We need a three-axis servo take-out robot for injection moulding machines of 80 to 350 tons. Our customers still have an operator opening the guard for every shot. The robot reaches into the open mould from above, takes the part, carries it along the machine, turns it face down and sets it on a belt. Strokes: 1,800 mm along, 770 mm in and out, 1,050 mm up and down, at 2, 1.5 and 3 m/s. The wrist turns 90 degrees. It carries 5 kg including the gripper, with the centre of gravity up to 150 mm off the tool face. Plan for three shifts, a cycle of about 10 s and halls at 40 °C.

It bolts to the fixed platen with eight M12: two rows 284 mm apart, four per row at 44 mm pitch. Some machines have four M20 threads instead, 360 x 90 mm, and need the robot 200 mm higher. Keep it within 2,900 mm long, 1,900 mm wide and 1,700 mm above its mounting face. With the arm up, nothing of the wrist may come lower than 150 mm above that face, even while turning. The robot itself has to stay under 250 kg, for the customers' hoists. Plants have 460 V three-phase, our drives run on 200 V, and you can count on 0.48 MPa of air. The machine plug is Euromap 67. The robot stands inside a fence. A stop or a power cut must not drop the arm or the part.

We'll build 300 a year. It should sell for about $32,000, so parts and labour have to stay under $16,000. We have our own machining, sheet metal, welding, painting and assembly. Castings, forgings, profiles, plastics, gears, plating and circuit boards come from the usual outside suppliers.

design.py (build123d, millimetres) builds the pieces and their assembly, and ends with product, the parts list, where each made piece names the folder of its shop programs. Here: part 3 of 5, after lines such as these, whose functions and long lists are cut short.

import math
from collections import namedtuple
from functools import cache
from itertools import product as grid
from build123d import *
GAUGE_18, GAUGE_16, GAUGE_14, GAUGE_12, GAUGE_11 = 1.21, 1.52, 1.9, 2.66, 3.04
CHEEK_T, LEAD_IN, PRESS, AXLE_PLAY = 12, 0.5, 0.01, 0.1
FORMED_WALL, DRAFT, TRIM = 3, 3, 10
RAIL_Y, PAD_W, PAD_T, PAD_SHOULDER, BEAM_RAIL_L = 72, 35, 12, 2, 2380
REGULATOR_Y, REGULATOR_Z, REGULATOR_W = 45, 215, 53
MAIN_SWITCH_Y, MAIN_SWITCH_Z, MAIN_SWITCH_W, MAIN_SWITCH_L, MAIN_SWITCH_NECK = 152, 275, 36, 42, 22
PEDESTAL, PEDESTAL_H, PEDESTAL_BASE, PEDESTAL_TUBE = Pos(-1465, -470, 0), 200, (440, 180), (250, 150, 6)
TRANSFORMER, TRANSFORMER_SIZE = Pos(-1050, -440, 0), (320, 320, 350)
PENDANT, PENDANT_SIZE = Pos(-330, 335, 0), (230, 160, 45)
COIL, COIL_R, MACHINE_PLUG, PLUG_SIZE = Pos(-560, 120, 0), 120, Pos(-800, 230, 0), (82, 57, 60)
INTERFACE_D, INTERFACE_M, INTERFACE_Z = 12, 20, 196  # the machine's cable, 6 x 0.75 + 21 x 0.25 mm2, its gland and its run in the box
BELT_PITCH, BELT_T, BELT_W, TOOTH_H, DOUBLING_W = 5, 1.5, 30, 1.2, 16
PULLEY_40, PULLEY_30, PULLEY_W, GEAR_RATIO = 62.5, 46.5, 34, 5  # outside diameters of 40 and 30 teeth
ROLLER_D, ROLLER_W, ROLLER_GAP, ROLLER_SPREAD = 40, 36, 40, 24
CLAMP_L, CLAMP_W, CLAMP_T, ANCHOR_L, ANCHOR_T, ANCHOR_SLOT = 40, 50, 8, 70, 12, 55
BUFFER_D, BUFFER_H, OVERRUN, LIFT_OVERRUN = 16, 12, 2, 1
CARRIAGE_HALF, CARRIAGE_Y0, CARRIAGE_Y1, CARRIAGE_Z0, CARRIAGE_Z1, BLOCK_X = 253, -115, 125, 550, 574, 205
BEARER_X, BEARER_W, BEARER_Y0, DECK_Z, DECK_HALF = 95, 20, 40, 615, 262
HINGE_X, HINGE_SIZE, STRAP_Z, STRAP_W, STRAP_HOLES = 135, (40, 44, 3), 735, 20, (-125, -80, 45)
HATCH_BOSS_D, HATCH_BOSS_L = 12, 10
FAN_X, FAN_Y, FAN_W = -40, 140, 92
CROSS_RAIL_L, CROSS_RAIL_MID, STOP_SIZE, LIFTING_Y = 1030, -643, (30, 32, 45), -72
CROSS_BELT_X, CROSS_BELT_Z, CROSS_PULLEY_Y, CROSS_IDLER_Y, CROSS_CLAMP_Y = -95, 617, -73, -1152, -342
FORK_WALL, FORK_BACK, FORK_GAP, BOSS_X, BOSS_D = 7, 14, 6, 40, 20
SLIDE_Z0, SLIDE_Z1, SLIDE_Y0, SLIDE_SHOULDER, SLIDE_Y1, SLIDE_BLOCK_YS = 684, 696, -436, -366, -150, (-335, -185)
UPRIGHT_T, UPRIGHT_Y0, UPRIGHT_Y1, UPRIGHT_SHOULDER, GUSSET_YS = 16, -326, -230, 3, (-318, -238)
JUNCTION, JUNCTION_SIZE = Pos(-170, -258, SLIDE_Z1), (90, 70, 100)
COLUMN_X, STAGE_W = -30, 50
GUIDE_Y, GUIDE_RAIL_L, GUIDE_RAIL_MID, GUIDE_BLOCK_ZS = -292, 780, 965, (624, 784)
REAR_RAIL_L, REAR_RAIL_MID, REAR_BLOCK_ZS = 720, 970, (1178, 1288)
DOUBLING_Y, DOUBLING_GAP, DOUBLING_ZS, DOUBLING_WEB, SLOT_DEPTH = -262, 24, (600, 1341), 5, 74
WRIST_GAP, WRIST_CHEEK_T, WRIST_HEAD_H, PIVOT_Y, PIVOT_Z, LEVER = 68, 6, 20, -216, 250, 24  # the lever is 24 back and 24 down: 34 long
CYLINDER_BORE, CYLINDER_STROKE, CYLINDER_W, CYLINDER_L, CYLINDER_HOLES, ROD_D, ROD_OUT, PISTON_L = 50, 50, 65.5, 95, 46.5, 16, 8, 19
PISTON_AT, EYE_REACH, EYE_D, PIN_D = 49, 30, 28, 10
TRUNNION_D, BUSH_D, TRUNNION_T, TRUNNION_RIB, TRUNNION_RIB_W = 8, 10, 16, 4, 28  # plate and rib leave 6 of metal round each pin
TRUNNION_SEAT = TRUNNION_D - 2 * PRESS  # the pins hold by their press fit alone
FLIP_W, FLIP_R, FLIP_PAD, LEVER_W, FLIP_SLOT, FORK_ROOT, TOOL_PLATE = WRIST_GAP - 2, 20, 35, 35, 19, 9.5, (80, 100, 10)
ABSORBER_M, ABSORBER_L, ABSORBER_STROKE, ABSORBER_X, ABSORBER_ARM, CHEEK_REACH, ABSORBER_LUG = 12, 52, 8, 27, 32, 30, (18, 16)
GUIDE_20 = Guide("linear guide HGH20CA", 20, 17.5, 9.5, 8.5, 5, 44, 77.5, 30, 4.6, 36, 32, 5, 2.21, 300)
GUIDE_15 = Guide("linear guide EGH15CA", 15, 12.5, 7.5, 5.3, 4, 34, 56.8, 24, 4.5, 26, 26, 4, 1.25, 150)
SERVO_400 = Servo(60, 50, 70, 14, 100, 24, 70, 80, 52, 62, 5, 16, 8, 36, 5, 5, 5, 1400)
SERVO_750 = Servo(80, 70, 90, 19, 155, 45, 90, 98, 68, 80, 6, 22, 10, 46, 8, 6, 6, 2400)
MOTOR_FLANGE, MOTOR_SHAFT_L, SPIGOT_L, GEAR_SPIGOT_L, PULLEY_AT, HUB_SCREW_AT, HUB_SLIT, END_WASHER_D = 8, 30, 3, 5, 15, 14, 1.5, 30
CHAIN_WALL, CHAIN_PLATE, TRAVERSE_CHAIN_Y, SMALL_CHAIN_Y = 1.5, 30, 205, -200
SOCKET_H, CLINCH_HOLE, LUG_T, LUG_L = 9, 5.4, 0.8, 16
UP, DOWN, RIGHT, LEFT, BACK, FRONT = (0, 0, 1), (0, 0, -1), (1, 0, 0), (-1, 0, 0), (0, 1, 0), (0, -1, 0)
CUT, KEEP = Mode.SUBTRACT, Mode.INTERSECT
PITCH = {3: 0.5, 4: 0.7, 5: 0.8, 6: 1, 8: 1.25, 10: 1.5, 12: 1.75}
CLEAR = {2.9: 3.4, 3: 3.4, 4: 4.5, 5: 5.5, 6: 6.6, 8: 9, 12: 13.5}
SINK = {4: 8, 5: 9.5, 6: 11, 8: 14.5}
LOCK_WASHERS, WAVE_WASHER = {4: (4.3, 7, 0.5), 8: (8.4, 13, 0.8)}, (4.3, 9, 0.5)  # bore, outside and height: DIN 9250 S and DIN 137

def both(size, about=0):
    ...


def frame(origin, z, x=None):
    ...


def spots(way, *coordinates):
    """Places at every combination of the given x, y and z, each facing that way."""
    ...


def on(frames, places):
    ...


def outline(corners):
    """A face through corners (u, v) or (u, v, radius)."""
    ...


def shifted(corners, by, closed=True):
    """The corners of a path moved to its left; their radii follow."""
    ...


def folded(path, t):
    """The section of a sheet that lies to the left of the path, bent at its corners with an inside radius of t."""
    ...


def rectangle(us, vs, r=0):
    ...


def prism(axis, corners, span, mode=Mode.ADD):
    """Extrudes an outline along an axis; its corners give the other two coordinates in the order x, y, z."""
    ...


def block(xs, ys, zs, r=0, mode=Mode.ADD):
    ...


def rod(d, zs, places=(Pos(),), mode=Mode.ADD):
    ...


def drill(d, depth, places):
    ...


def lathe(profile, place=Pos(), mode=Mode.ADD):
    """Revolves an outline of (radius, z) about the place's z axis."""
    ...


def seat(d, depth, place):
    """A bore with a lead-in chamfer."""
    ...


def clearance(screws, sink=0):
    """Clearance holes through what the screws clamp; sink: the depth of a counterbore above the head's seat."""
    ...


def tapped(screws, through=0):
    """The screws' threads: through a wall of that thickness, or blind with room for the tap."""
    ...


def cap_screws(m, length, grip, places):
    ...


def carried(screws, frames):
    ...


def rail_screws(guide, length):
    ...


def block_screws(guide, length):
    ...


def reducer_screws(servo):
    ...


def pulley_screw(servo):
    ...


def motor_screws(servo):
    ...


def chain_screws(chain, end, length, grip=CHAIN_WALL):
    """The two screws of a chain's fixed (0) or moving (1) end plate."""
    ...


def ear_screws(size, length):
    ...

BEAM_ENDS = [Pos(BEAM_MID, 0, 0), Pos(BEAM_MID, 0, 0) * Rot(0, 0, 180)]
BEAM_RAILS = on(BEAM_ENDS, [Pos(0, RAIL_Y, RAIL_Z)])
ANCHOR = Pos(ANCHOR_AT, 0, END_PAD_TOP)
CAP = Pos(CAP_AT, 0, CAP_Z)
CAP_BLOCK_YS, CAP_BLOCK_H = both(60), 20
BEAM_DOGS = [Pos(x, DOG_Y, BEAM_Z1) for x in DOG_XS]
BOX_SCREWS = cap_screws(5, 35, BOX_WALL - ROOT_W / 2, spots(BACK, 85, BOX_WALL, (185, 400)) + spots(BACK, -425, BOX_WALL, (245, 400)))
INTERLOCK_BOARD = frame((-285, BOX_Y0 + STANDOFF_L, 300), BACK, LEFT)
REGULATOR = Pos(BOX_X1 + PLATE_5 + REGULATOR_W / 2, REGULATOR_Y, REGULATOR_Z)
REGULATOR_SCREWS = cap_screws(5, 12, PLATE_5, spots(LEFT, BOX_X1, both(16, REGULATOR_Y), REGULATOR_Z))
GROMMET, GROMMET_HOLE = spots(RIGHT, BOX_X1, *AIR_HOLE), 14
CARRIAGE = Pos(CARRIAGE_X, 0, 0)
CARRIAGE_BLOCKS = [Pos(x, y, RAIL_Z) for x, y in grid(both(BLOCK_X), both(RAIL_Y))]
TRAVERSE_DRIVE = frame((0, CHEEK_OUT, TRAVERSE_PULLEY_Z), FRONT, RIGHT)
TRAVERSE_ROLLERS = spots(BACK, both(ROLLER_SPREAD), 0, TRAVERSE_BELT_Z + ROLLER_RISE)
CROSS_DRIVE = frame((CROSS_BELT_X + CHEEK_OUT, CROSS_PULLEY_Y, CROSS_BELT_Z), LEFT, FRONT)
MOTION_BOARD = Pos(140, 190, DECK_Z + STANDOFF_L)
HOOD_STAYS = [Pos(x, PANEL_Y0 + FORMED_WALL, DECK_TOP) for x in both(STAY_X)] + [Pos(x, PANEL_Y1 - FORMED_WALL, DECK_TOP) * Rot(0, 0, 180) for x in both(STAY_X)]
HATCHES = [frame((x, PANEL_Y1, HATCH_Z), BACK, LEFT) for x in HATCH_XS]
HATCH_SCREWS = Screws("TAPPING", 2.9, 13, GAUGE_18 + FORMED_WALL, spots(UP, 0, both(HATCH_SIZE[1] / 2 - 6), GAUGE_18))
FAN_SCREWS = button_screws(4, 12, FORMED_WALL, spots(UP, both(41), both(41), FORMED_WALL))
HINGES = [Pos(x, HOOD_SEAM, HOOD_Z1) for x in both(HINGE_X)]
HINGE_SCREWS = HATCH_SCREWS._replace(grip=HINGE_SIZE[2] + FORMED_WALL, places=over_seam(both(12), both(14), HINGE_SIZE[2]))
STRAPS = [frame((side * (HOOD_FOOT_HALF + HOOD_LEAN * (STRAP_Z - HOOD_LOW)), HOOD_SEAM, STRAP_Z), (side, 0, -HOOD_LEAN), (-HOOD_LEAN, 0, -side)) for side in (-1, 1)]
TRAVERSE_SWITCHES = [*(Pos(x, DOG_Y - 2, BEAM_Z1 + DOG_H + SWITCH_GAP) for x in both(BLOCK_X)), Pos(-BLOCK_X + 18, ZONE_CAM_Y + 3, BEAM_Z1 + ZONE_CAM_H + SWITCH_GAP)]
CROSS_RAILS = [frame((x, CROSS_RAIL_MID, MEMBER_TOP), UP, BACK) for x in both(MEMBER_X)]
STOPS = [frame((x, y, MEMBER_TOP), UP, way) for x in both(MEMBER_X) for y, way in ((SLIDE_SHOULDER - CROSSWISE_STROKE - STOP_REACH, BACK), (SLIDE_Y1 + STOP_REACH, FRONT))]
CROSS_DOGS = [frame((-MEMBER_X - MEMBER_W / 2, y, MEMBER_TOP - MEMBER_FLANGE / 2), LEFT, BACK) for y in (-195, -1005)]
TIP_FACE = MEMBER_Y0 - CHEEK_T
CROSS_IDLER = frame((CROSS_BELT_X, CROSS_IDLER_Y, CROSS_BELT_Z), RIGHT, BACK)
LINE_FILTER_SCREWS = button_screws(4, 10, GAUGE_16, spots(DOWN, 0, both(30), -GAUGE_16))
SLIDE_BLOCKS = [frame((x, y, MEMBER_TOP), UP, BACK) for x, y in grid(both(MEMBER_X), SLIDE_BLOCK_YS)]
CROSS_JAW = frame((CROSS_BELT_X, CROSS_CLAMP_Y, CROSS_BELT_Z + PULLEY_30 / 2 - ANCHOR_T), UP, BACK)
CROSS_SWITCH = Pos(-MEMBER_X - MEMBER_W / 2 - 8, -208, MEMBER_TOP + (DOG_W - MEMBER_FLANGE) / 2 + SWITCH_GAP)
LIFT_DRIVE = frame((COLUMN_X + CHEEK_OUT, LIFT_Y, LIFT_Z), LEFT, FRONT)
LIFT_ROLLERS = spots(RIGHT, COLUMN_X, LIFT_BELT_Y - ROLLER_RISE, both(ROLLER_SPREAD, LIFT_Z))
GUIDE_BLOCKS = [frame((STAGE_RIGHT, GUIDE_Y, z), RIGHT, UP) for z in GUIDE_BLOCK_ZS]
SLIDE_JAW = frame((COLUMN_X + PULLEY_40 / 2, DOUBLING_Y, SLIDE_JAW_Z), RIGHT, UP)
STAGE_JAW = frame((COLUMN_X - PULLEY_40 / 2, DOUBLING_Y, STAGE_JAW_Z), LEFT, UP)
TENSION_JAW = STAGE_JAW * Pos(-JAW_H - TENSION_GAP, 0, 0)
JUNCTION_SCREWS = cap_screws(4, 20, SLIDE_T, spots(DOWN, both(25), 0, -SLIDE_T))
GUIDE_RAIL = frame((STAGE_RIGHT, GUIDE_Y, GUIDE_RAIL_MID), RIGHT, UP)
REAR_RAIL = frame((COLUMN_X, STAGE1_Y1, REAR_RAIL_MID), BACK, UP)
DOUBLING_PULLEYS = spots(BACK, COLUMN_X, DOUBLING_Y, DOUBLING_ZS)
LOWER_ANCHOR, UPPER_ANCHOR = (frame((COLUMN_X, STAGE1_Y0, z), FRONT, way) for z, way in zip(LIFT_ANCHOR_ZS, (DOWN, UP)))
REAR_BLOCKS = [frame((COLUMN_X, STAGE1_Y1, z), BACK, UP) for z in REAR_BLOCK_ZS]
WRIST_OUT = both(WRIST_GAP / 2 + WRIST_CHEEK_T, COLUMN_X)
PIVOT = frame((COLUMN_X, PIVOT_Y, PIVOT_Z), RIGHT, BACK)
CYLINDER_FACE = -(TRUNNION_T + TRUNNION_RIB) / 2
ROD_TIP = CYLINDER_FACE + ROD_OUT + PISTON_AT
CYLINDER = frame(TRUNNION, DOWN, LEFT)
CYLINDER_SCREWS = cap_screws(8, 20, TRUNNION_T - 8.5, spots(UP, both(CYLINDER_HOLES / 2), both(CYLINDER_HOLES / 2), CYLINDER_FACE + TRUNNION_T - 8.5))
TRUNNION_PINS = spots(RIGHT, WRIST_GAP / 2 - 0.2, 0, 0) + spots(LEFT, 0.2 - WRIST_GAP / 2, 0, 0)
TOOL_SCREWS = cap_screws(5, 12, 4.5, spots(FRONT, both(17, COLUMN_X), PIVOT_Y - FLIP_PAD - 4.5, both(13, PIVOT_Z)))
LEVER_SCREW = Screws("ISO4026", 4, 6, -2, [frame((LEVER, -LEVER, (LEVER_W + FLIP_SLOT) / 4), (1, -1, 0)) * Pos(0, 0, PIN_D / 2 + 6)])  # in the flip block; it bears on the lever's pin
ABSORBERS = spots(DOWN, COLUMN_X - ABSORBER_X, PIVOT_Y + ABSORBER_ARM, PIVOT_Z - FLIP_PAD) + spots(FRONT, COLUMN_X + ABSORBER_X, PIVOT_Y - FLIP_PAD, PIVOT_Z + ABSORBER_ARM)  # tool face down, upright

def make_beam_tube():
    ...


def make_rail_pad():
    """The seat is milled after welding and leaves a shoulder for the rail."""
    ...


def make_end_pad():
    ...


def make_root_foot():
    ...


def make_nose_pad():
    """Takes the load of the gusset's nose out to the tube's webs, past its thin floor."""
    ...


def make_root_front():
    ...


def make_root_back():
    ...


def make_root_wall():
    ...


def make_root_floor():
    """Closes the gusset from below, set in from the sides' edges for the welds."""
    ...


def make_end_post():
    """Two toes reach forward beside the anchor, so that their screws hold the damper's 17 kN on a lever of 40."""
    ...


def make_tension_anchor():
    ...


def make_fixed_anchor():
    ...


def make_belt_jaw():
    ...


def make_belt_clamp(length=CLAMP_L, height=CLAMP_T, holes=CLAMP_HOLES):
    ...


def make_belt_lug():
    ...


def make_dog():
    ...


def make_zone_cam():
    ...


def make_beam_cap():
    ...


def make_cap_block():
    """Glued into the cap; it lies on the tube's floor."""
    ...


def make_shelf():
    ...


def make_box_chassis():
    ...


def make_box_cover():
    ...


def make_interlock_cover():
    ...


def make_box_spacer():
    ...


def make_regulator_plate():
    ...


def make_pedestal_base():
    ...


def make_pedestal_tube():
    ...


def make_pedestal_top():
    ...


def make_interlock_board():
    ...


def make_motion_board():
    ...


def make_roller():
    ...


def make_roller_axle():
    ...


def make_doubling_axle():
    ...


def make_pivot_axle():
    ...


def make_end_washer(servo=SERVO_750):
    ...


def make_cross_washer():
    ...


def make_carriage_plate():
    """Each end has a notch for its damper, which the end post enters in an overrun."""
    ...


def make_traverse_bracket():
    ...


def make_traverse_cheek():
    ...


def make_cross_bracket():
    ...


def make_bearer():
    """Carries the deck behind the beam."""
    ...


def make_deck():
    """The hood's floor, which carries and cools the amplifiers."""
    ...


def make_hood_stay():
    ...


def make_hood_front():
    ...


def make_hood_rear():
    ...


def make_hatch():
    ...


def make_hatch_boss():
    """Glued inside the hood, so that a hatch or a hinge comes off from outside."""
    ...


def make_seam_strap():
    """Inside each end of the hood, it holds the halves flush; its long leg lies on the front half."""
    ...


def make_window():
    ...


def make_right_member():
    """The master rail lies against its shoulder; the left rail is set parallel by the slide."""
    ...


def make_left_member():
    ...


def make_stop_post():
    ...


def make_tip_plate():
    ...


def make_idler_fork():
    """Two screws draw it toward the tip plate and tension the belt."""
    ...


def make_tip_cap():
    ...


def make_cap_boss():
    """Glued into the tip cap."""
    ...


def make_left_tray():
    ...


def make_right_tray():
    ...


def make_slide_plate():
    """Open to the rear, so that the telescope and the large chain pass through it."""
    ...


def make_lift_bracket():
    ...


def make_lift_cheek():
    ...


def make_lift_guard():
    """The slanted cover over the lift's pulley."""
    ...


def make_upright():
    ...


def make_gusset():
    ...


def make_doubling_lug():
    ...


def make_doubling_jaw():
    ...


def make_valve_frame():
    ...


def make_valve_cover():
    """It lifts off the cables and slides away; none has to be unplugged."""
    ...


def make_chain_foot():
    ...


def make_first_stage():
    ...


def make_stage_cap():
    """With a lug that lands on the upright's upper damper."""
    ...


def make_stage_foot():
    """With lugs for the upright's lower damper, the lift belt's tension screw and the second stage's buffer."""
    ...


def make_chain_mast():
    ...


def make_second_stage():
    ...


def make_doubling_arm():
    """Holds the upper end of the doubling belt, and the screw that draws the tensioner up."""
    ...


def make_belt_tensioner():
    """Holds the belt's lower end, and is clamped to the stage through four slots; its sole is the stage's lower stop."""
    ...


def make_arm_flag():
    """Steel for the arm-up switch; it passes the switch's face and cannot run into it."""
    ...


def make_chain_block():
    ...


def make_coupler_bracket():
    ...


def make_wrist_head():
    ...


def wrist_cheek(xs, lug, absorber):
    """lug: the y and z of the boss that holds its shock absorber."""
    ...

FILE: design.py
def make_left_wrist_cheek():
    with BuildPart() as cheek:
        low = PIVOT_Z - CHEEK_REACH
        wrist_cheek((WRIST_OUT[0], WRIST_OUT[0] + WRIST_CHEEK_T), (both(ABSORBER_LUG[0] / 2, PIVOT_Y + ABSORBER_ARM), (low, low + ABSORBER_LUG[1])), ABSORBERS[0])
    return cheek.part


def make_right_wrist_cheek():
    with BuildPart() as cheek:
        front = PIVOT_Y - CHEEK_REACH
        wrist_cheek((WRIST_OUT[1] - WRIST_CHEEK_T, WRIST_OUT[1]), ((front, front + ABSORBER_LUG[1]), both(ABSORBER_LUG[0] / 2, PIVOT_Z + ABSORBER_ARM)), ABSORBERS[1])
    return cheek.part

def make_trunnion_plate():
    """On the cylinder's front face, with a pin in each end of its rib."""
    with BuildPart() as plate:
        xs = both(TRUNNION_PINS[0].position.X)
        block(xs, both(33), (CYLINDER_FACE, CYLINDER_FACE + TRUNNION_T), 5)
        block(xs, both(TRUNNION_RIB_W / 2), both(-CYLINDER_FACE))
        rod(24, both(-CYLINDER_FACE), mode=CUT)
        clearance(CYLINDER_SCREWS, TRUNNION_T)
        for place in TRUNNION_PINS:
            seat(TRUNNION_SEAT, WRIST_GAP / 2, place)
    return plate.part


def make_flip_block():
    """Hub, tool pad and forked lever in one, about the pivot: x back, y up, z along the pivot."""
    with BuildPart() as flip:
        pad = [(-FLIP_PAD, FLIP_R), (-FLIP_PAD, -FLIP_R)]
        prism("z", [*pad, (FLIP_R, -FLIP_R, FLIP_R), (FLIP_R, FLIP_R, FLIP_R)], both(FLIP_W / 2))
        prism("z", [*pad, (0, -FLIP_R, 10), (LEVER + 2, -LEVER - 16, 10), (LEVER + 17, -LEVER - 1, 10), (14, FLIP_R, 12)], both(LEVER_W / 2))
        block((FORK_ROOT, 60), both(60), both(FLIP_SLOT / 2), mode=CUT)
        rod(16, both(FLIP_W / 2), mode=CUT)
        for place in spots(UP, 0, 0, FLIP_W / 2) + spots(DOWN, 0, 0, -FLIP_W / 2):
            seat(26 - PRESS, 8, place)
            drill(22, 9, [place])
        seat(PIN_D, LEVER_W, Pos(LEVER, -LEVER, LEVER_W / 2))
        tapped(LEVER_SCREW, 9)
        tapped(carried(TOOL_SCREWS, [PIVOT.inverse()]))
    return flip.part


def make_tool_plate():
    with BuildPart() as plate:
        width, height, t = TOOL_PLATE
        back = PIVOT_Y - FLIP_PAD
        prism("y", rectangle(both(width / 2, COLUMN_X), both(height / 2, PIVOT_Z), 5), (back - t, back))
        clearance(TOOL_SCREWS, t)
        drill(6, t, spots(FRONT, both(30, COLUMN_X), back - t, both(40, PIVOT_Z)))  # M6 for the tool
    return plate.part


# ---------------------------------------------------------------- bought pieces
def hexagon(across, zs, mode=Mode.ADD):
    prism("z", [(across / math.sqrt(3) * math.cos(k * math.pi / 3), across / math.sqrt(3) * math.sin(k * math.pi / 3)) for k in range(6)], zs, mode)


@cache
def make_screw(standard, m, length):
    r = m / 2
    head = {"ISO4762": lambda d={4: 7, 5: 8.5, 6: 10, 8: 13}.get(m): [(r, 0), (d / 2, 0), (d / 2, 0.9 * m), (0.45 * d, m), (0, m)],
            "ISO7380": lambda: [(r, 0), (0.95 * m, 0), (0.95 * m, 0.1 * m), (0.8 * m, 0.3 * m), (0.42 * m, 0.55 * m), (0, 0.55 * m)],
            "ISO10642": lambda: [(r, -0.62 * m), (1.12 * m, 0), (0, 0)],
            "ISO4026": lambda: [(r, 0), (0, 0)]}.get(standard, lambda: [(r, 0), (0.93 * m, 0), (0.93 * m, 0.4 * m), (0.55 * m, 0.8 * m), (0, 0.8 * m)])()
    with BuildPart() as screw:
        lathe([(0, -length), (r - 0.5, -length), (r, 0.5 - length), *head])
        top = head[-1][1]
        hexagon(0.75 * m if standard == "ISO4762" else 0.5 * m, (top - 0.45 * m, top), CUT)
    return screw.part


@cache
def make_nut(m, across, height):
    with BuildPart() as nut:
        hexagon(across, (0, height))
        rod(m, (0, height), mode=CUT)
    return nut.part


@cache
def make_ring(bore, outside, height):
    with BuildPart() as ring:
        rod(outside, (0, height))
        if bore:
            rod(bore, (0, height), mode=CUT)
    return ring.part


def make_rail(guide, length):
    with BuildPart() as rail:
        w, h = guide.rail_w / 2, guide.rail_h
        half = [(w, 0), (w, 0.3 * h), (w - 2, 0.42 * h), (w - 2, 0.6 * h), (w, 0.72 * h), (w, h - 1), (w - 1, h)]
        prism("x", half + [(-u, v) for u, v in half[::-1]], both(length / 2))
        screws = rail_screws(guide, length)
        drill(CLEAR[screws.m], screws.grip, screws.places)
        rod(guide.sink_d, (0, guide.sink_h), screws.places, CUT)
    return rail.part


@cache
def make_block(guide):
    with BuildPart() as body:
        w, h = guide.rail_w / 2 + 0.05, guide.rail_h
        block(both(guide.block_l / 2 - 9), both(guide.block_w / 2), (guide.skirt, guide.height))
        block(both(guide.block_l / 2), both(guide.block_w / 2 - 0.5), (guide.skirt, guide.height - 1))
        half = [(w, 0), (w, 0.34 * h), (w - 1.7, 0.44 * h), (w - 1.7, 0.58 * h), (w, 0.68 * h), (w, h + 0.05)]
        prism("x", half + [(-u, v) for u, v in half[::-1]], both(guide.block_l / 2), CUT)
        tapped(block_screws(guide, 5), 6)
    return body.part


def make_toothed_belt(span):
    """Open belt between two anchors, teeth down, from the first anchor's inner end."""
    with BuildPart() as belt:
        teeth = [(x + u, v) for x in range(-CLAMP_L, span + CLAMP_L, BELT_PITCH) for u, v in ((0.8, 0), (1.25, -TOOTH_H), (3.75, -TOOTH_H), (4.2, 0))]
        prism("y", [(-CLAMP_L, 0), *teeth, (span + CLAMP_L, 0), (span + CLAMP_L, BELT_T), (-CLAMP_L, BELT_T)], both(BELT_W / 2))
    return belt.part


def make_belt_wrap(rise, pulley_d):
    """The length of an open belt that the rollers lift round the pulley; it travels with the drive. Its teeth are left off."""
    roller, wheel = Vector(ROLLER_SPREAD, 0), Vector(0, rise)
    span = wheel - roller
    angle = math.degrees(math.atan2(span.Y, span.X) + math.acos((ROLLER_D / 2 + pulley_d / 2 + BELT_T) / span.length))
    out, low = Vector(1, 0).rotate(Axis.Z, angle), Vector(1, 0).rotate(Axis.Z, 243)
    skins, ends = [], []
    for r, big in ((ROLLER_D / 2, pulley_d / 2 + BELT_T), (ROLLER_D / 2 + BELT_T, pulley_d / 2)):
        points = [roller + low * r, roller + (low + out).normalized() * r, roller + out * r, wheel - out * big]
        for side in (points, [Vector(-p.X, p.Y) for p in points]):
            skins += [Edge.make_three_point_arc(*side[:3]), Edge.make_line(*side[2:])]
            ends.append(side[0])
        skins.append(Edge.make_three_point_arc(points[3], wheel + Vector(0, big), side[3]))
    with BuildPart() as wrap:
        prism("y", Face(Wire(skins + [Edge.make_line(ends[0], ends[2]), Edge.make_line(ends[1], ends[3])])), both(BELT_W / 2))
    return wrap.part


def make_belt_loop(centres, pulley_d, width):
    """The corded back of an open belt round two pulleys, its ends in clamps; drawn as a closed loop without its teeth."""
    with BuildPart() as belt:
        with BuildSketch():
            with Locations((centres / 2, 0)):
                SlotCenterToCenter(centres, pulley_d + 2 * BELT_T)
                SlotCenterToCenter(centres, pulley_d, mode=CUT)
        extrude(amount=width / 2, both=True)
    return belt.part


def pulley_rim(d, teeth, zs):
    """AT5 grooves between two flanges."""
    groove = ((d / 2, 0.14), (d / 2 - TOOTH_H, 0.24), (d / 2 - TOOTH_H, 0.76), (d / 2, 0.86))
    prism("z", [(r * math.cos(a), r * math.sin(a)) for k in range(teeth) for r, f in groove for a in [2 * math.pi * (k + f) / teeth]], zs)
    rod(d + 5.5, (zs[0], zs[0] + 1.5))
    rod(d + 5.5, (zs[1] - 1.5, zs[1]))


def make_drive_pulley(d, teeth, servo):
    """Its hub butts on the shaft's shoulder, and the end washer lies in a recess."""
    with BuildPart() as pulley:
        end = PULLEY_AT + PULLEY_W
        pulley_rim(d, teeth, (PULLEY_AT, end))
        rod(servo.out + 12, (servo.shoulder, PULLEY_AT))
        seat(servo.out, end - servo.shoulder, frame((0, 0, servo.shoulder), DOWN))
        block((0, servo.out / 2 + servo.key / 2), both(servo.key / 2), (servo.shoulder, end), mode=CUT)
        rod(END_WASHER_D + 1, (servo.end + 1, end), mode=CUT)
    return pulley.part


def make_idler_pulley(d, teeth, width):
    with BuildPart() as pulley:
        pulley_rim(d, teeth, both(width / 2))
        rod(22, both(width / 2), mode=CUT)
        for place in spots(UP, 0, 0, width / 2) + spots(DOWN, 0, 0, -width / 2):
            seat(26 - PRESS, 8, place)
    return pulley.part


def output_seat(servo):
    """The diameter of a shaft and the span of its key."""
    return servo.out, (servo.shoulder + 4, servo.end - 4)


def input_seat(servo):
    return servo.shaft, (8 - servo.gear_l, MOTOR_SHAFT_L - 2 - servo.gear_l)


def parallel_key(width, d, zs, mode=Mode.ADD):
    prism("x", rectangle(both(width / 2), zs, width / 2 - 0.1), (d / 2 - 0.6 * width, d / 2 + 0.4 * width), mode)


def make_key(width, d, zs):
    with BuildPart() as key:
        parallel_key(width, d, zs)
    return key.part


def hub_d(servo):
    return servo.shaft + 4 * servo.hub_m + 1


def hub_screw(servo):
    """Across the slit of the clamp hub, opposite the key."""
    return cap_screws(servo.hub_m, 4 * servo.hub_m - 4, 5 + HUB_SLIT / 2, spots(BACK, -(servo.shaft + servo.hub_m) / 2 - 2, 5, HUB_SCREW_AT - servo.gear_l))


def make_reducer_case(servo):
    with BuildPart() as case:
        back = -servo.gear_l
        rod(servo.gear_d, (back + 26, 0))
        rod(servo.gear_spigot, (0, GEAR_SPIGOT_L))
        block(both(servo.square / 2), both(servo.square / 2), (back, back + 26), 4)
        rod(servo.out + 6.1, (-18, GEAR_SPIGOT_L), mode=CUT)
        rod(servo.square - 14, (back + 36, -18), mode=CUT)
        rod(hub_d(servo) + 4, (back, back + 36), mode=CUT)
        rod(servo.spigot, (back, back + SPIGOT_L + 0.5), mode=CUT)
        rod(SINK[servo.hub_m] + 1, (0, servo.square), hub_screw(servo).places, CUT)
        tapped(reducer_screws(servo), 12)
        tapped(motor_screws(servo), 10)
    return case.part


def make_reducer_input(servo):
    """Sun shaft with a slit and keyed clamp hub."""
    with BuildPart() as sun:
        back, r = -servo.gear_l, hub_d(servo) / 2
        mouth, collar, floor = back + 5, back + 2 * HUB_SCREW_AT - 5, back + MOTOR_SHAFT_L + 1
        rod(2 * r, (mouth, collar))
        rod(servo.shaft + 12, (collar, floor + 4))
        rod(10, (floor + 4, -26))
        rod(servo.shaft, (mouth, floor), mode=CUT)
        block((0, (servo.shaft + servo.key) / 2), both(servo.key / 2), (mouth, floor), mode=CUT)
        block((-r, 0), both(HUB_SLIT / 2), (mouth, floor), mode=CUT)
        clearance(hub_screw(servo), r)
        tapped(hub_screw(servo), r)
    return sun.part


def make_reducer_output(servo):
    """Planet carrier and output shaft."""
    with BuildPart() as carrier:
        back, end, r = 37 - servo.gear_l, servo.end, servo.out / 2
        lathe([(5.5, back), (servo.square / 2 - 8, back), (servo.square / 2 - 8, -18.1), (r + 3, -18.1), (r + 3, servo.shoulder), (r, servo.shoulder),
               (r, end - LEAD_IN), (r - LEAD_IN, end), (0, end), (0, -25), (5.5, -25)])
        parallel_key(servo.key, *output_seat(servo), CUT)
        tapped(pulley_screw(servo), 19)
    return carrier.part


def octagon(across):
    a, b = across / 2, across / 2 * math.tan(math.pi / 8)
    return [(a, -b), (a, b), (b, a), (-b, a), (-a, b), (-a, -b), (-b, -a), (b, -a)]


def make_motor_case(servo):
    """Flange, stator and power socket; in the 750 W motor the brake lies behind the stator."""
    with BuildPart() as case:
        face = -servo.gear_l
        tail = face - servo.length + servo.cap
        block(both(servo.square / 2), both(servo.square / 2), (face - MOTOR_FLANGE, face), 4)
        prism("z", octagon(servo.square), (tail, face))
        rod(servo.spigot, (face, face + SPIGOT_L))
        block(both(9), (servo.square / 2, servo.square / 2 + 12), (tail + 4, tail + 24), 2)
        rod(servo.square / 2 + 1, (tail + 12, face - 14), mode=CUT)
        rod(servo.shaft + 0.1, (tail, face + SPIGOT_L), mode=CUT)
        clearance(motor_screws(servo))
    return case.part


def make_motor_rotor(servo):
    with BuildPart() as rotor:
        face = -servo.gear_l
        tail = face - servo.length + servo.cap
        rod(servo.shaft, (tail - 8, face + MOTOR_SHAFT_L))
        parallel_key(servo.key, *input_seat(servo), CUT)
        rod(servo.square / 2, (tail + 12.1, face - 14.1))
        rod(servo.square / 2, (tail - 9, tail - 8))
    return rotor.part


def make_encoder_cap(servo):
    with BuildPart() as cap:
        end = -servo.gear_l - servo.length
        prism("z", [(u, v, 8) for u, v in octagon(servo.square)], (end, end + servo.cap))
        chamfer(cap.faces().sort_by(Axis.Z)[0].edges(), 3)
        rod(servo.square / 2, (end, end + 1.5), mode=CUT)
        rod(servo.square - 12, (end + 5, end + servo.cap), mode=CUT)
        block(both(7), (servo.square / 2, servo.square / 2 + 10), (end + 5, end + 19), 2)
    return cap.part


def make_chain(chain):
    """Links with side plates and cross bars, the bow about the origin and both runs along x; drawn as one piece."""
    (lower, upper), r, h = chain.runs, chain.r, chain.h
    bow, wall = math.pi * r, CHAIN_WALL
    count = round((lower + bow + upper) / chain.pitch)
    step = (lower + bow + upper) / count

    def along(s):
        turn = min(max((s - lower) / bow, 0), 1) * 180
        return Rot(0, 0, -turn) * Pos(max(lower - s, 0) - max(s - lower - bow, 0), -r)

    band = outline([(lower, -r - h / 2), (lower, h / 2 - r), (h / 2 - r, h / 2 - r, r - h / 2), (h / 2 - r, r - h / 2, r - h / 2), (upper, r - h / 2), (upper, r + h / 2), (-r - h / 2, r + h / 2, r + h / 2), (-r - h / 2, -r - h / 2, r + h / 2)])
    notches = [along(k * step) * outline([(0, side * 0.2 * h), (0.1 * step, side * 0.6 * h), (-0.1 * step, side * 0.6 * h)]) for k in range(1, count) for side in (1, -1)]
    bars = [along((k + 0.5) * step) * outline(rectangle(both(0.3 * step), both(wall / 2, side * (h / 2 - 1.4 * wall)))) for k in range(count) for side in (1, -1)]
    with BuildPart() as links:
        plate = band - notches
        prism("y", plate, (-chain.w / 2, wall - chain.w / 2))
        prism("y", plate, (chain.w / 2 - wall, chain.w / 2))
        prism("y", Sketch(bars), both(chain.w / 2 - wall))
        for end in (0, 1):
            z = (2 * end - 1) * (r + chain.sides[end] * (h - wall) / 2)
            block((chain.runs[end] - 0.15 * step, chain.runs[end] + CHAIN_PLATE), both(chain.w / 2), both(wall / 2, z))
            clearance(chain_screws(chain, end, 6))
    return links.part


def make_buffer():
    with BuildPart() as buffer:
        lathe([(0, -8), (2.5, -8), (2.5, 0), (BUFFER_D / 2, 0), (BUFFER_D / 2, BUFFER_H, 3), (0, BUFFER_H)])
    return buffer.part


def make_damper(damper):
    """A hollow barrel of polyurethane on a stud."""
    r, h, m = damper.d / 2, damper.h, damper.m / 2
    with BuildPart() as body:
        lathe([(0, -damper.stud), (m, -damper.stud), (m, 0), (0.55 * r, 0), (r, 0.3 * h, 0.5 * r), (r, 0.7 * h, 0.5 * r), (0.7 * r, h), (0.3 * r, h), (0.45 * r, 0.5 * h), (0.3 * r, 0.2 * h), (0, 0.2 * h)])
    return body.part


def make_absorber():
    """Threaded body; its nose is at z = 0."""
    with BuildPart() as body:
        rod(ABSORBER_M, (-ABSORBER_L, 0))
        drill(4, 3 * ABSORBER_STROKE + 0.5, [Pos()])
        block(both(0.6), both(ABSORBER_M), (-ABSORBER_L, 2 - ABSORBER_L), mode=CUT)
    return body.part


def make_socket():
    """M12 panel socket: its flange stands on z = 0, its thread goes through the sheet."""
    with BuildPart() as socket:
        hexagon(14, (0, 3))
        rod(12, (-11, 14))
        rod(8, (5, 14), mode=CUT)
    return socket.part


def make_main_switch():
    with BuildPart() as body:
        block(both(MAIN_SWITCH_W / 2), both(MAIN_SWITCH_W / 2), (-MAIN_SWITCH_L, 0), 3)
        rod(MAIN_SWITCH_NECK, (0, GAUGE_14 + 7))
    return body.part


def make_main_handle():
    """Bezel and handle, with an eye for a padlock."""
    with BuildPart() as handle:
        rod(MAIN_SWITCH_W - 2, (0, 11))
        block(both(4), both(MAIN_SWITCH_W / 2 - 2), (11, 24), 3)
        rod(MAIN_SWITCH_NECK, (0, 8), mode=CUT)
        rod(6, both(5), spots(RIGHT, 0, 8, 17), CUT)
    return handle.part


def make_switch():
    with BuildPart() as switch:
        rod(8, (0, 62))
        rod(6, (62, 68))
    return switch.part


def make_gland():
    with BuildPart() as gland:
        hexagon(19, (0, 3.5))
        lathe([(0, -8), (8, -8), (8, 0), (7.6, 0), (7.6, 5.5), (10.6, 5.5), (10.6, 19), (7.6, 25), (0, 25)])
        rod(10, (-8, 25), mode=CUT)
    return gland.part


def make_large_gland():
    r = INTERFACE_M / 2
    with BuildPart() as gland:
        hexagon(24, (0, 4))
        lathe([(0, -9), (r - 1, -9), (r, -8), (r, 0), (9.6, 0), (9.6, 6), (13.3, 6), (13.3, 22), (9.6, 28), (0, 28)])
        rod(INTERFACE_D + 0.5, (-9, 28), mode=CUT)
    return gland.part


@cache
def make_clinch_nut():
    with BuildPart() as nut:
        lathe([(2, -0.9), (CLINCH_HOLE / 2, -0.9), (CLINCH_HOLE / 2, 0), (3.95, 0), (3.95, 2), (2, 2)])
    return nut.part


def make_lug():
    with BuildPart() as lug:
        rod(8, (0, LUG_T))
        block((0, LUG_L), both(2), (0, LUG_T))
        block((LUG_L / 2, LUG_L), both(2), (0, 4))
        rod(4.3, (0, LUG_T), mode=CUT)
    return lug.part


def make_edging(opening, t):
    """A U-section strip laid round an opening in a sheet."""
    edge = rectangle(both(opening[0] / 2), both(opening[1] / 2), opening[2])
    with BuildPart() as strip:
        prism("z", shifted(edge, -2), (-1, t + 1))
        prism("z", shifted(edge, -3), (0, t), CUT)
        prism("z", edge, (0, t))
        prism("z", shifted(edge, 1), (-1, t + 1), CUT)
    return strip.part


def make_edge_strip():
    with BuildPart() as strip:
        block((-1, GAUGE_14 + 1), both(28), (-4, 1))
        block((0, GAUGE_14), both(28), (-4, 0), mode=CUT)
    return strip.part


def make_grommet():
    with BuildPart() as grommet:
        bore, neck, lip = 4.2, GROMMET_HOLE / 2, GROMMET_HOLE / 2 + 2
        lathe([(bore, 3), (lip, 3, 1.5), (lip, 0), (neck, 0), (neck, -GAUGE_14), (lip, -GAUGE_14), (neck, -GAUGE_14 - 3), (bore, -GAUGE_14 - 3)])
    return grommet.part


def make_device(size, ribs=0):
    """A unit of switchgear on its mounting ears, with a terminal step at each end and cooling ribs or stations on its face."""
    w, l, h = size
    with BuildPart() as device:
        block(both(w / 2), both(l / 2), (0, 0.7 * h), 2)
        block(both(w / 2), both(l / 2 - 14), (0.7 * h, h), 2)
        block(both(7), both(l / 2 + 14), (0, 3), 3)
        for k in range(ribs):
            block(both(w / 2), both(1, ((k + 1) / (ribs + 1) - 0.5) * (l - 28)), (0.85 * h, h), mode=CUT)
        clearance(ear_screws(size, 8))
    return device.part


def make_fan():
    with BuildPart() as fan:
        block(both(FAN_W / 2), both(FAN_W / 2), (-25, 0), 5)
        rod(FAN_W - 6, (-25, 0), mode=CUT)
        rod(36, (-25, -3))
        with Locations((0, 0, -23)):
            with PolarLocations(30, 4, 45):
                Box(30, 5, 4)
        with Locations((0, 0, -12)):
            with PolarLocations(28, 7):
                Box(24, 20, 1.5, rotation=(35, 0, 0))
        tapped(FAN_SCREWS, 12)
    return fan.part


def make_regulator():
    """Body with its ports along y, knob and gauge, and the shut-off valve at its inlet."""
    half = REGULATOR_W / 2
    with BuildPart() as body:
        block(both(half), both(half), both(22), 4)
        lathe([(0, 22), (22, 22), (17, 34), (17, 58, 3), (0, 58)])
        rod(40, (half, half + 16), spots(RIGHT, 0, 0, 0))
        block(both(18), (-half - 30, -half), both(18), 3)
        block(both(14), both(4, -half - 16), (18, 36), 3)
        rod(18, (-half - 42, half + 18), spots(BACK, 0, 0, 0))
        rod(8, (-half - 42, half + 18), spots(BACK, 0, 0, 0), CUT)
        tapped(carried(REGULATOR_SCREWS, [REGULATOR.inverse()]), 11)
    return body.part


def make_regulator_bowl():
    with BuildPart() as bowl:
        lathe([(0, -150), (5, -150), (5, -128), (19, -120, 8), (22, -22), (19, -22), (16, -116, 6), (0, -122)])
    return bowl.part


def make_hood_hinge():
    """The rear half swings up on it once its screws are out; drawn shut, as one piece."""
    w, l, t = HINGE_SIZE
    with BuildPart() as hinge:
        prism("x", folded([(y, -abs(y) * math.tan(math.radians(DRAFT))) for y in (-l / 2, 0, l / 2)], t), both(w / 2))
        rod(2 * t, both(w / 2), spots(RIGHT, 0, 0, t + 1))
        clearance(HINGE_SCREWS)
    return hinge.part


def make_line_filter():
    with BuildPart() as body:
        rod(34, both(52), spots(BACK, 0, 0, 40))
        rod(16, both(68), spots(BACK, 0, 0, 40))
        block(both(10), both(38), (0, 28))
        rod(8, both(68), spots(BACK, 0, 0, 40), CUT)
        tapped(LINE_FILTER_SCREWS, 12)
    return body.part


def make_junction_box():
    w, l, h = JUNCTION_SIZE
    with BuildPart() as box:
        prism("x", [(-l / 2, 0), (l / 2, 0), (l / 2, h, 26), (-l / 2, h, 26)], both(w / 2))
        prism("x", shifted([(-l / 2, 9), (l / 2, 9), (l / 2, h, 26), (-l / 2, h, 26)], 3), both(w / 2 - 3), CUT)
        block(both(w / 2 - 12), both(12), (12, 34))
        rod(44, (w / 2, w / 2 + 6), spots(LEFT, 0, 0, h - 35))
        tapped(JUNCTION_SCREWS, 10)
    return box.part


def make_coupler():
    with BuildPart() as coupler:
        hexagon(14, (0, 6))
        rod(10, (-14, 0))
        rod(12, (6, 20))
        rod(4, (-14, 20), mode=CUT)
    return coupler.part


CYLINDER_BACK = CYLINDER_FACE - CYLINDER_L
PISTON_FLOOR = CYLINDER_BACK + 12
CYLINDER_PORT_ZS = (PISTON_FLOOR + 3, PISTON_FLOOR + CYLINDER_STROKE + PISTON_L - 3)
REED_ZS = (PISTON_FLOOR + PISTON_L / 2, PISTON_FLOOR + CYLINDER_STROKE + PISTON_L / 2)


def make_cylinder_barrel():
    """About the trunnions, the rod toward +z; two speed valves and two reed switches face the beam."""
    half = CYLINDER_W / 2
    with BuildPart() as barrel:
        block(both(half), both(half), (CYLINDER_BACK, CYLINDER_FACE), 6)
        rod(10, (half, half + 10), spots(BACK, 0, 0, CYLINDER_PORT_ZS))
        for z in REED_ZS:
            block((9, 14), (half, half + 2), both(10, z))
        rod(CYLINDER_BORE, (PISTON_FLOOR, PISTON_FLOOR + CYLINDER_STROKE + PISTON_L), mode=CUT)
        rod(ROD_D + 0.06, (PISTON_FLOOR, CYLINDER_FACE), mode=CUT)
        rod(4, (0, half + 10), spots(BACK, 0, 0, CYLINDER_PORT_ZS), CUT)
        tapped(CYLINDER_SCREWS, 16)
    return barrel.part


def make_cylinder_rod():
    with BuildPart() as piston:
        crown = PISTON_FLOOR + PISTON_AT
        rod(CYLINDER_BORE - 0.06, (crown, crown + PISTON_L))
        rod(ROD_D, (crown, ROD_TIP))
        drill(10, 20, [Pos(0, 0, ROD_TIP)])
    return piston.part


def make_rod_end():
    with BuildPart() as eye:
        rod(EYE_D, both(5.25), spots(RIGHT, 0, 0, 0))
        rod(15, both(7), spots(RIGHT, 0, 0, 0))
        rod(10, (-EYE_REACH - 18, -12))
        rod(PIN_D + 0.04, both(7), spots(RIGHT, 0, 0, 0), CUT)
    return eye.part


def make_transformer():
    """Ventilated case on two skirts, with a louvre at the front, round the core and coils."""
    w, d, h = TRANSFORMER_SIZE
    with BuildPart() as case:
        block(both(w / 2), both(d / 2), (0, h - 25), 5)
        block(both(w / 2 + 3), both(d / 2 + 3), (h - 25, h), 6)
        block(both(w / 2 - 35), both(d), (0, 55), mode=CUT)
        block(both(w / 2 - 2), both(d / 2 - 2), (57, h - 2), mode=CUT)
        block(both(w / 2 - 35), (-d, -d / 2 + 3), (h - 80, h - 42), mode=CUT)
        prism("x", [(-d / 2, h - 80), (-d / 2 + 40, h - 40), (-d / 2 + 43, h - 40), (-d / 2, h - 83)], both(w / 2 - 35))
        block(both(w / 2 - 30), (-d / 2 - 1.5, -d / 2), (85, h - 85))
        block(both(110), both(30), (57, 250))
        rod(70, (90, 220), spots(UP, (-75, 0, 75), 0, 0))
        rod(30, (0, 22), spots(LEFT, -w / 2, -d / 2 + 70, (170, 215)) + spots(BACK, -w / 2 + 50, d / 2, 120))
        rod(9, (0, 2), spots(FRONT, both(w / 2 - 17), -d / 2, (40, 180, h - 45)))
    return case.part


def make_machine_plug():
    w, d, h = PLUG_SIZE
    with BuildPart() as hood:
        prism("y", [(-w / 2, 0), (w / 2, 0), (w / 2, h, 14), (-w / 2, h, 14)], both(d / 2))
        block(both(w / 2 - 4), both(d / 2 - 4), (0, 12), 3, CUT)
        rod(24, (0, 22), spots(RIGHT, w / 2, 0, h / 2))
    return hood.part


def make_pendant():
    w, d, h = PENDANT_SIZE
    with BuildPart() as case:
        block(both(w / 2), both(d / 2), (0, h), 22)
        fillet(case.faces().sort_by(Axis.Z)[-1].edges(), 8)
        block((-85, 60), both(55), (h - 3, h), 3, CUT)
        rod(16, (0, 25), spots(RIGHT, w / 2, 0, h / 2))
        block((-w / 2 - 6, 4 - w / 2), both(40), (10, 28), 4)  # enabling switch
        rod(16, (h, h + 6), spots(UP, 85, (-5, -40), 0))  # reset button and mode key
    return case.part


def make_pendant_screen():
    with BuildPart() as screen:
        block((-85, 60), both(55), (PENDANT_SIZE[2] - 3, PENDANT_SIZE[2] - 1), 3)
    return screen.part


def make_stop_button():
    with BuildPart() as button:
        lathe([(0, 0), (9, 0), (9, 8), (16, 8), (16, 18, 5), (0, 18)], Pos(85, 40, PENDANT_SIZE[2]))
    return button.part


# ---------------------------------------------------------------- parts list
Piece = namedtuple("Piece", "make facts copies")
PIECES, WASHERS = {}, {}
WHITE, HOOD_WHITE, ANODISED, DARK, ZINC, BLACK = "#e9e9e6 paint", "#e6e9f2 plastic", "#d3d6d2 aluminium", "#56585c paint", "zinc steel", "#17181c plastic"
S235, DC01, AL6061, AL6063, AL5052, C45 = "mild steel S235", "steel DC01", "aluminium 6061-T6", "aluminium 6063-T6", "aluminium 5052-H32", "steel C45"
HERE = [Pos()]


def enter(name, make, facts, places):
    """places: for each body, where the copies stand on it."""
    PIECES[name] = Piece(make, facts, [(body, p if body == "frame" else CARRIAGE * p) for body, some in places.items() for p in some])


def made(name, make, material, finish, **places):
    enter(name, make, {"folder": name.lower().replace(" ", "_"), "material": material, "finish": finish}, places)


def bought(name, make, what, facts=None, **places):
    enter(name, make, {"bought": what, **(facts or {})}, places)


def screwed(name, washer=None, **sets):
    """washer: "lock" for a screw that is too short to keep its preload by stretching, "spring" for one that clamps plastic."""
    first, lift = next(iter(sets.values())), 0
    size = f"{'' if first.standard == 'TAPPING' else 'M'}{first.m}x{first.length}"
    if washer:
        ring = LOCK_WASHERS[first.m] if washer == "lock" else WAVE_WASHER
        sold = (f"serrated lock washer DIN 9250 S{first.m}", {"material": "spring steel", "finish": ZINC}) if washer == "lock" else (f"DIN137 M{first.m}",)
        WASHERS[name], lift = name.replace("screw", f"{washer} washer"), ring[2]
        bought(WASHERS[name], lambda: make_ring(*ring), *sold, **{body: s.places for body, s in sets.items()})
    bought(name, lambda: make_screw(*first[:3]), f"{first.standard} {size}", **{body: lowered(s.places, -lift) for body, s in sets.items()})


def unit(material, finish, grams, *threads):
    return {"material": material, "finish": finish, "grams": grams, **({"threads": [t for some in threads for t in some]} if threads else {})}


def sockets(screws, depth):
    return [{"male": False, "d": screws.m, "pitch": PITCH[screws.m], "from": list((p * Pos(0, 0, -screws.grip)).position), "to": list((p * Pos(0, 0, -screws.grip - depth)).position)} for p in screws.places]


def stud(d, pitch, z0, z1):
    return [{"male": True, "d": d, "pitch": pitch, "from": [0, 0, z0], "to": [0, 0, z1]}]


def joined(*sets):
    return sets[0]._replace(places=[p for s in sets for p in s.places])


def lowered(places, by):
    return on(places, [Pos(0, 0, -by)])


def nuts(screws, height):
    return lowered(screws.places, screws.grip + height)


def placed(name):
    shape = PIECES[name].make()
    return [place * shape for _, place in PIECES[name].copies]


# beam
made("Beam tube", make_beam_tube, S235, WHITE, frame=HERE)
made("Rail pad", make_rail_pad, S235, WHITE, frame=BEAM_RAILS)
made("End pad", make_end_pad, S235, WHITE, frame=BEAM_ENDS)
made("Nose pad", make_nose_pad, S235, WHITE, frame=HERE)
made("Root foot", make_root_foot, S235, WHITE, frame=HERE)
made("Root front", make_root_front, S235, WHITE, frame=HERE)
made("Root back", make_root_back, S235, WHITE, frame=HERE)
made("Root wall", make_root_wall, S235, WHITE, frame=HERE)
made("Root floor", make_root_floor, S235, WHITE, frame=HERE)
made("End post", make_end_post, AL6061, "#a9b3b0 aluminium", frame=BEAM_ENDS)
made("Dog", make_dog, S235, ZINC, frame=BEAM_DOGS, carriage=CROSS_DOGS)
made("Zone cam", make_zone_cam, S235, WHITE, frame=HERE)
made("Beam cap", make_beam_cap, "ABS", HOOD_WHITE, frame=on(BEAM_ENDS, [CAP]))
made("Cap block", make_cap_block, "ABS", HOOD_WHITE, frame=on(BEAM_ENDS, [CAP * Pos(0, y, 0) for y in CAP_BLOCK_YS]))
made("Shelf", make_shelf, DC01, WHITE, frame=HERE)
made("Box chassis", make_box_chassis, DC01, WHITE, frame=HERE)
made("Box cover", make_box_cover, DC01, WHITE, frame=HERE)
made("Interlock cover", make_interlock_cover, DC01, WHITE, frame=HERE)
made("Box spacer", make_box_spacer, S235, WHITE, frame=lowered(BOX_SCREWS.places, BOX_SCREWS.grip))
made("Regulator plate", make_regulator_plate, DC01, ZINC, frame=HERE)
made("Interlock board", make_interlock_board, "FR4", "green plastic", frame=[INTERLOCK_BOARD])
made("Pedestal base", make_pedestal_base, S235, WHITE, frame=[PEDESTAL])
made("Pedestal tube", make_pedestal_tube, S235, WHITE, frame=[PEDESTAL])
made("Pedestal top", make_pedestal_top, S235, WHITE, frame=[PEDESTAL])
# belt ends and idlers
BEAM_ANCHORS, CLAMP_SEAT = on(BEAM_ENDS, [ANCHOR]), [Pos(0, 0, ANCHOR_T)]
made("Tension anchor", make_tension_anchor, AL6061, ANODISED, frame=BEAM_ANCHORS, first_stage=[LOWER_ANCHOR])
made("Fixed anchor", make_fixed_anchor, AL6061, ANODISED, first_stage=[UPPER_ANCHOR])
made("Belt clamp", make_belt_clamp, AL6061, "#a9b3b8 aluminium", frame=on(BEAM_ANCHORS, CLAMP_SEAT), first_stage=on([LOWER_ANCHOR, UPPER_ANCHOR], CLAMP_SEAT))
made("Belt jaw", make_belt_jaw, AL6061, ANODISED, slide=[CROSS_JAW])
made("Belt lug", make_belt_lug, AL6061, ANODISED, slide=on([CROSS_JAW], CLAMP_SEAT))
IDLERS = {"traverse_roller_1": TRAVERSE_ROLLERS[0], "traverse_roller_2": TRAVERSE_ROLLERS[1], "lift_roller_1": LIFT_ROLLERS[0], "lift_roller_2": LIFT_ROLLERS[1],
          "cross_idler": CROSS_IDLER, "lower_doubler": DOUBLING_PULLEYS[0], "upper_doubler": DOUBLING_PULLEYS[1]}
IDLER_BASES = dict(zip(IDLERS, ["carriage"] * 2 + ["slide"] * 2 + ["carriage"] + ["first_stage"] * 2))
DOUBLER_W = DOUBLING_GAP - 2
made("Roller", make_roller, AL6061, ANODISED, **{body: [p] for body, p in IDLERS.items() if "roller" in body})
made("Roller axle", make_roller_axle, C45, "blackened steel", carriage=[*TRAVERSE_ROLLERS, CROSS_IDLER], slide=LIFT_ROLLERS)
made("Doubling axle", make_doubling_axle, C45, "blackened steel", first_stage=DOUBLING_PULLEYS)
made("End washer", make_end_washer, DC01, ZINC, **{f"{axis}_pulley": [f * Pos(0, 0, SERVO_750.end + 1)] for axis, f in (("traverse", TRAVERSE_DRIVE), ("lift", LIFT_DRIVE))})
made("Cross washer", make_cross_washer, DC01, ZINC, cross_pulley=[CROSS_DRIVE * Pos(0, 0, SERVO_400.end + 1)])
# carriage and crosswise frame
made("Carriage plate", make_carriage_plate, AL6061, "#9c9d9c aluminium", carriage=HERE)
made("Traverse bracket", make_traverse_bracket, AL6061, ANODISED, carriage=HERE)
made("Traverse cheek", make_traverse_cheek, AL6061, ANODISED, carriage=HERE)
made("Cross bracket", make_cross_bracket, AL6061, ANODISED, carriage=HERE)
made("Bearer", make_bearer, AL6061, ANODISED, carriage=[Pos(), Pos(-2 * BEARER_X, 0, 0)])
made("Deck", make_deck, AL5052, ANODISED, carriage=HERE)
made("Hood stay", make_hood_stay, DC01, ZINC, carriage=HOOD_STAYS)
made("Hood front", make_hood_front, "ABS", HOOD_WHITE, carriage=HERE)
made("Hood rear", make_hood_rear, "ABS", HOOD_WHITE, carriage=HERE)
made("Hatch", make_hatch, DC01, "#dfe2ec paint", carriage=HATCHES)
made("Hatch boss", make_hatch_boss, "ABS", HOOD_WHITE, carriage=nuts(carried(HATCH_SCREWS, HATCHES), HATCH_BOSS_L) + nuts(carried(HINGE_SCREWS, HINGES), HATCH_BOSS_L))

made("Seam strap", make_seam_strap, DC01, ZINC, carriage=on(STRAPS, [Rot(DRAFT, 0, 0)]))
made("Window", make_window, "acrylic", "#202226 plastic", carriage=HERE)
made("Motion board", make_motion_board, "FR4", "green plastic", carriage=[MOTION_BOARD])
made("Left member", make_left_member, AL6063, WHITE, carriage=HERE)
made("Right member", make_right_member, AL6063, WHITE, carriage=HERE)
made("Stop post", make_stop_post, AL6061, ANODISED, carriage=STOPS)
made("Tip plate", make_tip_plate, AL6061, ANODISED, carriage=HERE)
made("Idler fork", make_idler_fork, AL6061, ANODISED, carriage=HERE)
made("Tip cap", make_tip_cap, "ABS", HOOD_WHITE, carriage=HERE)
made("Cap boss", make_cap_boss, "ABS", HOOD_WHITE, carriage=spots(FRONT, both(BOSS_X), TIP_FACE, CROSS_BELT_Z + 8))
made("Left tray", make_left_tray, DC01, WHITE, carriage=HERE)
made("Right tray", make_right_tray, DC01, WHITE, carriage=HERE)
# slide, telescope and wrist
made("Slide plate", make_slide_plate, AL6061, ANODISED, slide=HERE)
made("Lift bracket", make_lift_bracket, AL6061, ANODISED, slide=HERE)
made("Lift cheek", make_lift_cheek, AL6061, ANODISED, slide=HERE)
made("Lift guard", make_lift_guard, DC01, "#9aa0a4 paint", slide=HERE)
made("Upright", make_upright, AL6061, ANODISED, slide=HERE)
made("Gusset", make_gusset, AL6061, ANODISED, slide=[Pos(0, y - GUSSET_YS[0], 0) for y in GUSSET_YS])
made("Doubling lug", make_doubling_lug, AL6061, ANODISED, slide=[SLIDE_JAW])
made("Doubling jaw", make_doubling_jaw, S235, ZINC, slide=[SLIDE_JAW], second_stage=[STAGE_JAW, TENSION_JAW])
made("Valve frame", make_valve_frame, DC01, WHITE, slide=HERE)
made("Valve cover", make_valve_cover, DC01, WHITE, slide=HERE)
made("Chain foot", make_chain_foot, DC01, ZINC, slide=HERE)
made("First stage", make_first_stage, AL6063, "#cfd4c8 aluminium", first_stage=HERE)
made("Stage cap", make_stage_cap, AL6061, ANODISED, first_stage=HERE)
made("Stage foot", make_stage_foot, AL6061, ANODISED, first_stage=HERE)
made("Chain mast", make_chain_mast, DC01, ZINC, first_stage=HERE)
made("Second stage", make_second_stage, AL6063, ANODISED, second_stage=HERE)
made("Doubling arm", make_doubling_arm, AL6061, ANODISED, second_stage=HERE)
made("Belt tensioner", make_belt_tensioner, AL6061, ANODISED, second_stage=HERE)
made("Arm flag", make_arm_flag, DC01, ZINC, second_stage=HERE)
made("Chain block", make_chain_block, AL6061, "#a9b3b8 aluminium", second_stage=HERE)
made("Coupler bracket", make_coupler_bracket, DC01, ZINC, second_stage=HERE)
made("Wrist head", make_wrist_head, AL6061, DARK, second_stage=HERE)
made("Left wrist cheek", make_left_wrist_cheek, AL6061, DARK, second_stage=HERE)
made("Right wrist cheek", make_right_wrist_cheek, AL6061, DARK, second_stage=HERE)
made("Trunnion plate", make_trunnion_plate, AL6061, ANODISED, barrel=[CYLINDER])
made("Pivot axle", make_pivot_axle, C45, "blackened steel", second_stage=[PIVOT])
made("Flip block", make_flip_block, AL6061, DARK, tool=[PIVOT])
made("Tool plate", make_tool_plate, AL6061, DARK, tool=HERE)

for name, switches, z0, z1 in (("Carriage plate", TRAVERSE_SWITCHES, CARRIAGE_Z0, CARRIAGE_Z1), ("Slide plate", [CROSS_SWITCH], SLIDE_Z0, SLIDE_Z1)):
    PIECES[name].facts["threads"] = [{"male": False, "d": 8, "pitch": 1, "from": [p.position.X, p.position.Y, z1], "to": [p.position.X, p.position.Y, z0]} for p in switches]
for name, place in zip(("Left wrist cheek", "Right wrist cheek"), ABSORBERS):
    PIECES[name].facts["threads"] = [{**sockets(cap_screws(ABSORBER_M, 0, FLIP_PAD - CHEEK_REACH, [place]), ABSORBER_LUG[1])[0], "pitch": 1}]

# guides
for name, guide, length, places in (("Beam rail", GUIDE_20, BEAM_RAIL_L, {"frame": BEAM_RAILS}), ("Cross rail", GUIDE_15, CROSS_RAIL_L, {"carriage": CROSS_RAILS}),
                                    ("Guide rail", GUIDE_15, GUIDE_RAIL_L, {"first_stage": [GUIDE_RAIL]}), ("Rear rail", GUIDE_15, REAR_RAIL_L, {"first_stage": [REAR_RAIL]})):
    bought(name, lambda g=guide, l=length: make_rail(g, l), f"{guide.name}, rail {length} long", unit("bearing steel 100Cr6", "steel", round(guide.kg_per_m * length)), **places)
for name, rail, guide, places in (("Carriage block", "Beam rail", GUIDE_20, {"carriage": CARRIAGE_BLOCKS}), ("Slide block", "Cross rail", GUIDE_15, {"slide": SLIDE_BLOCKS}),
                                  ("Guide block", "Guide rail", GUIDE_15, {"slide": GUIDE_BLOCKS}), ("Rear block", "Rear rail", GUIDE_15, {"second_stage": REAR_BLOCKS})):
    bought(name, lambda g=guide: make_block(g), PIECES[rail].facts["bought"], unit("bearing steel 100Cr6", "#6b6e70 steel", guide.block_grams, sockets(block_screws(guide, 5), 6)), **places)

# drives: each has a motor (case, rotor, encoder), a reducer (case, input, output) and a pulley; both shafts are keyed, and the motor's is clamped too.
# The traverse's 88 kg come to 21 times its rotor's inertia, and the work cycle asks 240 N rms of its 357.
DRIVES = {"Traverse": (SERVO_750, TRAVERSE_DRIVE, "carriage", PULLEY_40, 40), "Cross": (SERVO_400, CROSS_DRIVE, "carriage", PULLEY_30, 30), "Lift": (SERVO_750, LIFT_DRIVE, "slide", PULLEY_30, 30)}
for axis, (servo, place, base, d, teeth) in DRIVES.items():
    fixed, fast, slow, big = {base: [place]}, {f"{axis.lower()}_rotor": [place]}, {f"{axis.lower()}_pulley": [place]}, servo is SERVO_750
    motor = f"AC servo motor 200 V {'750 W 2.39 N m, 1.7 kg cm2, with 24 V brake of 3.8 N m' if big else '400 W 1.27 N m, 0.6 kg cm2'}, 3000 rpm, keyed shaft, absolute encoder ({axis.lower()})"
    reducer = f"planetary reducer {GEAR_RATIO}:1, size {servo.gear_d}, clamp hub, radial load {servo.radial} N ({axis.lower()})"
    bought(f"{axis} motor", lambda s=servo: make_motor_case(s), motor, unit(AL6061, "#c3c7cf aluminium", 2200 if big else 800), **fixed)
    bought(f"{axis} rotor", lambda s=servo: make_motor_rotor(s), motor, unit(C45, "steel", 750 if big else 330), **fast)
    bought(f"{axis} encoder", lambda s=servo: make_encoder_cap(s), motor, unit("PBT-GF30", BLACK, 150 if big else 70), **fixed)
    bought(f"{axis} reducer", lambda s=servo: make_reducer_case(s), reducer, unit(AL6061, "#c3c7cf aluminium", 1900 if big else 950, sockets(reducer_screws(servo), 12), sockets(motor_screws(servo), 10)), **fixed)
    bought(f"{axis} sun shaft", lambda s=servo: make_reducer_input(s), reducer, unit(C45, "steel", 230 if big else 140, sockets(hub_screw(servo), 2 * servo.hub_m + 3)), **fast)
    bought(f"{axis} carrier", lambda s=servo: make_reducer_output(s), reducer, unit(C45, "steel", 900 if big else 400, sockets(pulley_screw(servo), 19)), **slow)
    for name, (shaft, zs), body in (("key", output_seat(servo), slow), ("motor key", input_seat(servo), fast)):
        bought(f"{axis} {name}", lambda size=(servo.key, shaft, zs): make_key(*size), f"parallel key DIN 6885 A {servo.key}x{servo.key}x{zs[1] - zs[0]}", unit(C45, "steel", round(0.0075 * servo.key ** 2 * (zs[1] - zs[0]))), **body)
    bought(f"{axis} pulley", lambda s=servo, d=d, n=teeth: make_drive_pulley(d, n, s), f"timing pulley AT5, {teeth} teeth, with hub, bore {servo.out} H7 with keyway", {"material": AL6061, "finish": "aluminium"}, **slow)
    screwed(f"{axis} reducer screw", **{base: carried(reducer_screws(servo), [place])})
    screwed(f"{axis} motor screw", **{base: carried(motor_screws(servo), [place])})
    screwed(f"{axis} hub screw", **{f"{axis.lower()}_rotor": carried(hub_screw(servo), [place])})
    screwed(f"{axis} pulley screw", "lock" if big else None, **{f"{axis.lower()}_pulley": carried(pulley_screw(servo), [place])})
bought("Idler pulley", lambda: make_idler_pulley(PULLEY_30, 30, ROLLER_W), "timing idler AT5, 30 teeth, bored for two 6000 bearings", {"material": AL6061, "finish": "aluminium"}, cross_idler=[CROSS_IDLER])
bought("Doubling pulley", lambda: make_idler_pulley(PULLEY_40, 40, DOUBLER_W), "timing idler AT5, 40 teeth, bored for two 6000 bearings", {"material": AL6061, "finish": "aluminium"},
       lower_doubler=DOUBLING_PULLEYS[:1], upper_doubler=DOUBLING_PULLEYS[1:])
RACES = {body: on([p], [Pos(0, 0, -half), Pos(0, 0, half - 8)]) for body, p in IDLERS.items() for half in [(DOUBLER_W if "doubler" in body else ROLLER_W) / 2]}
bought("Idler outer ring", lambda: make_ring(15.2, 26, 8), "BEARING 6000", **RACES)
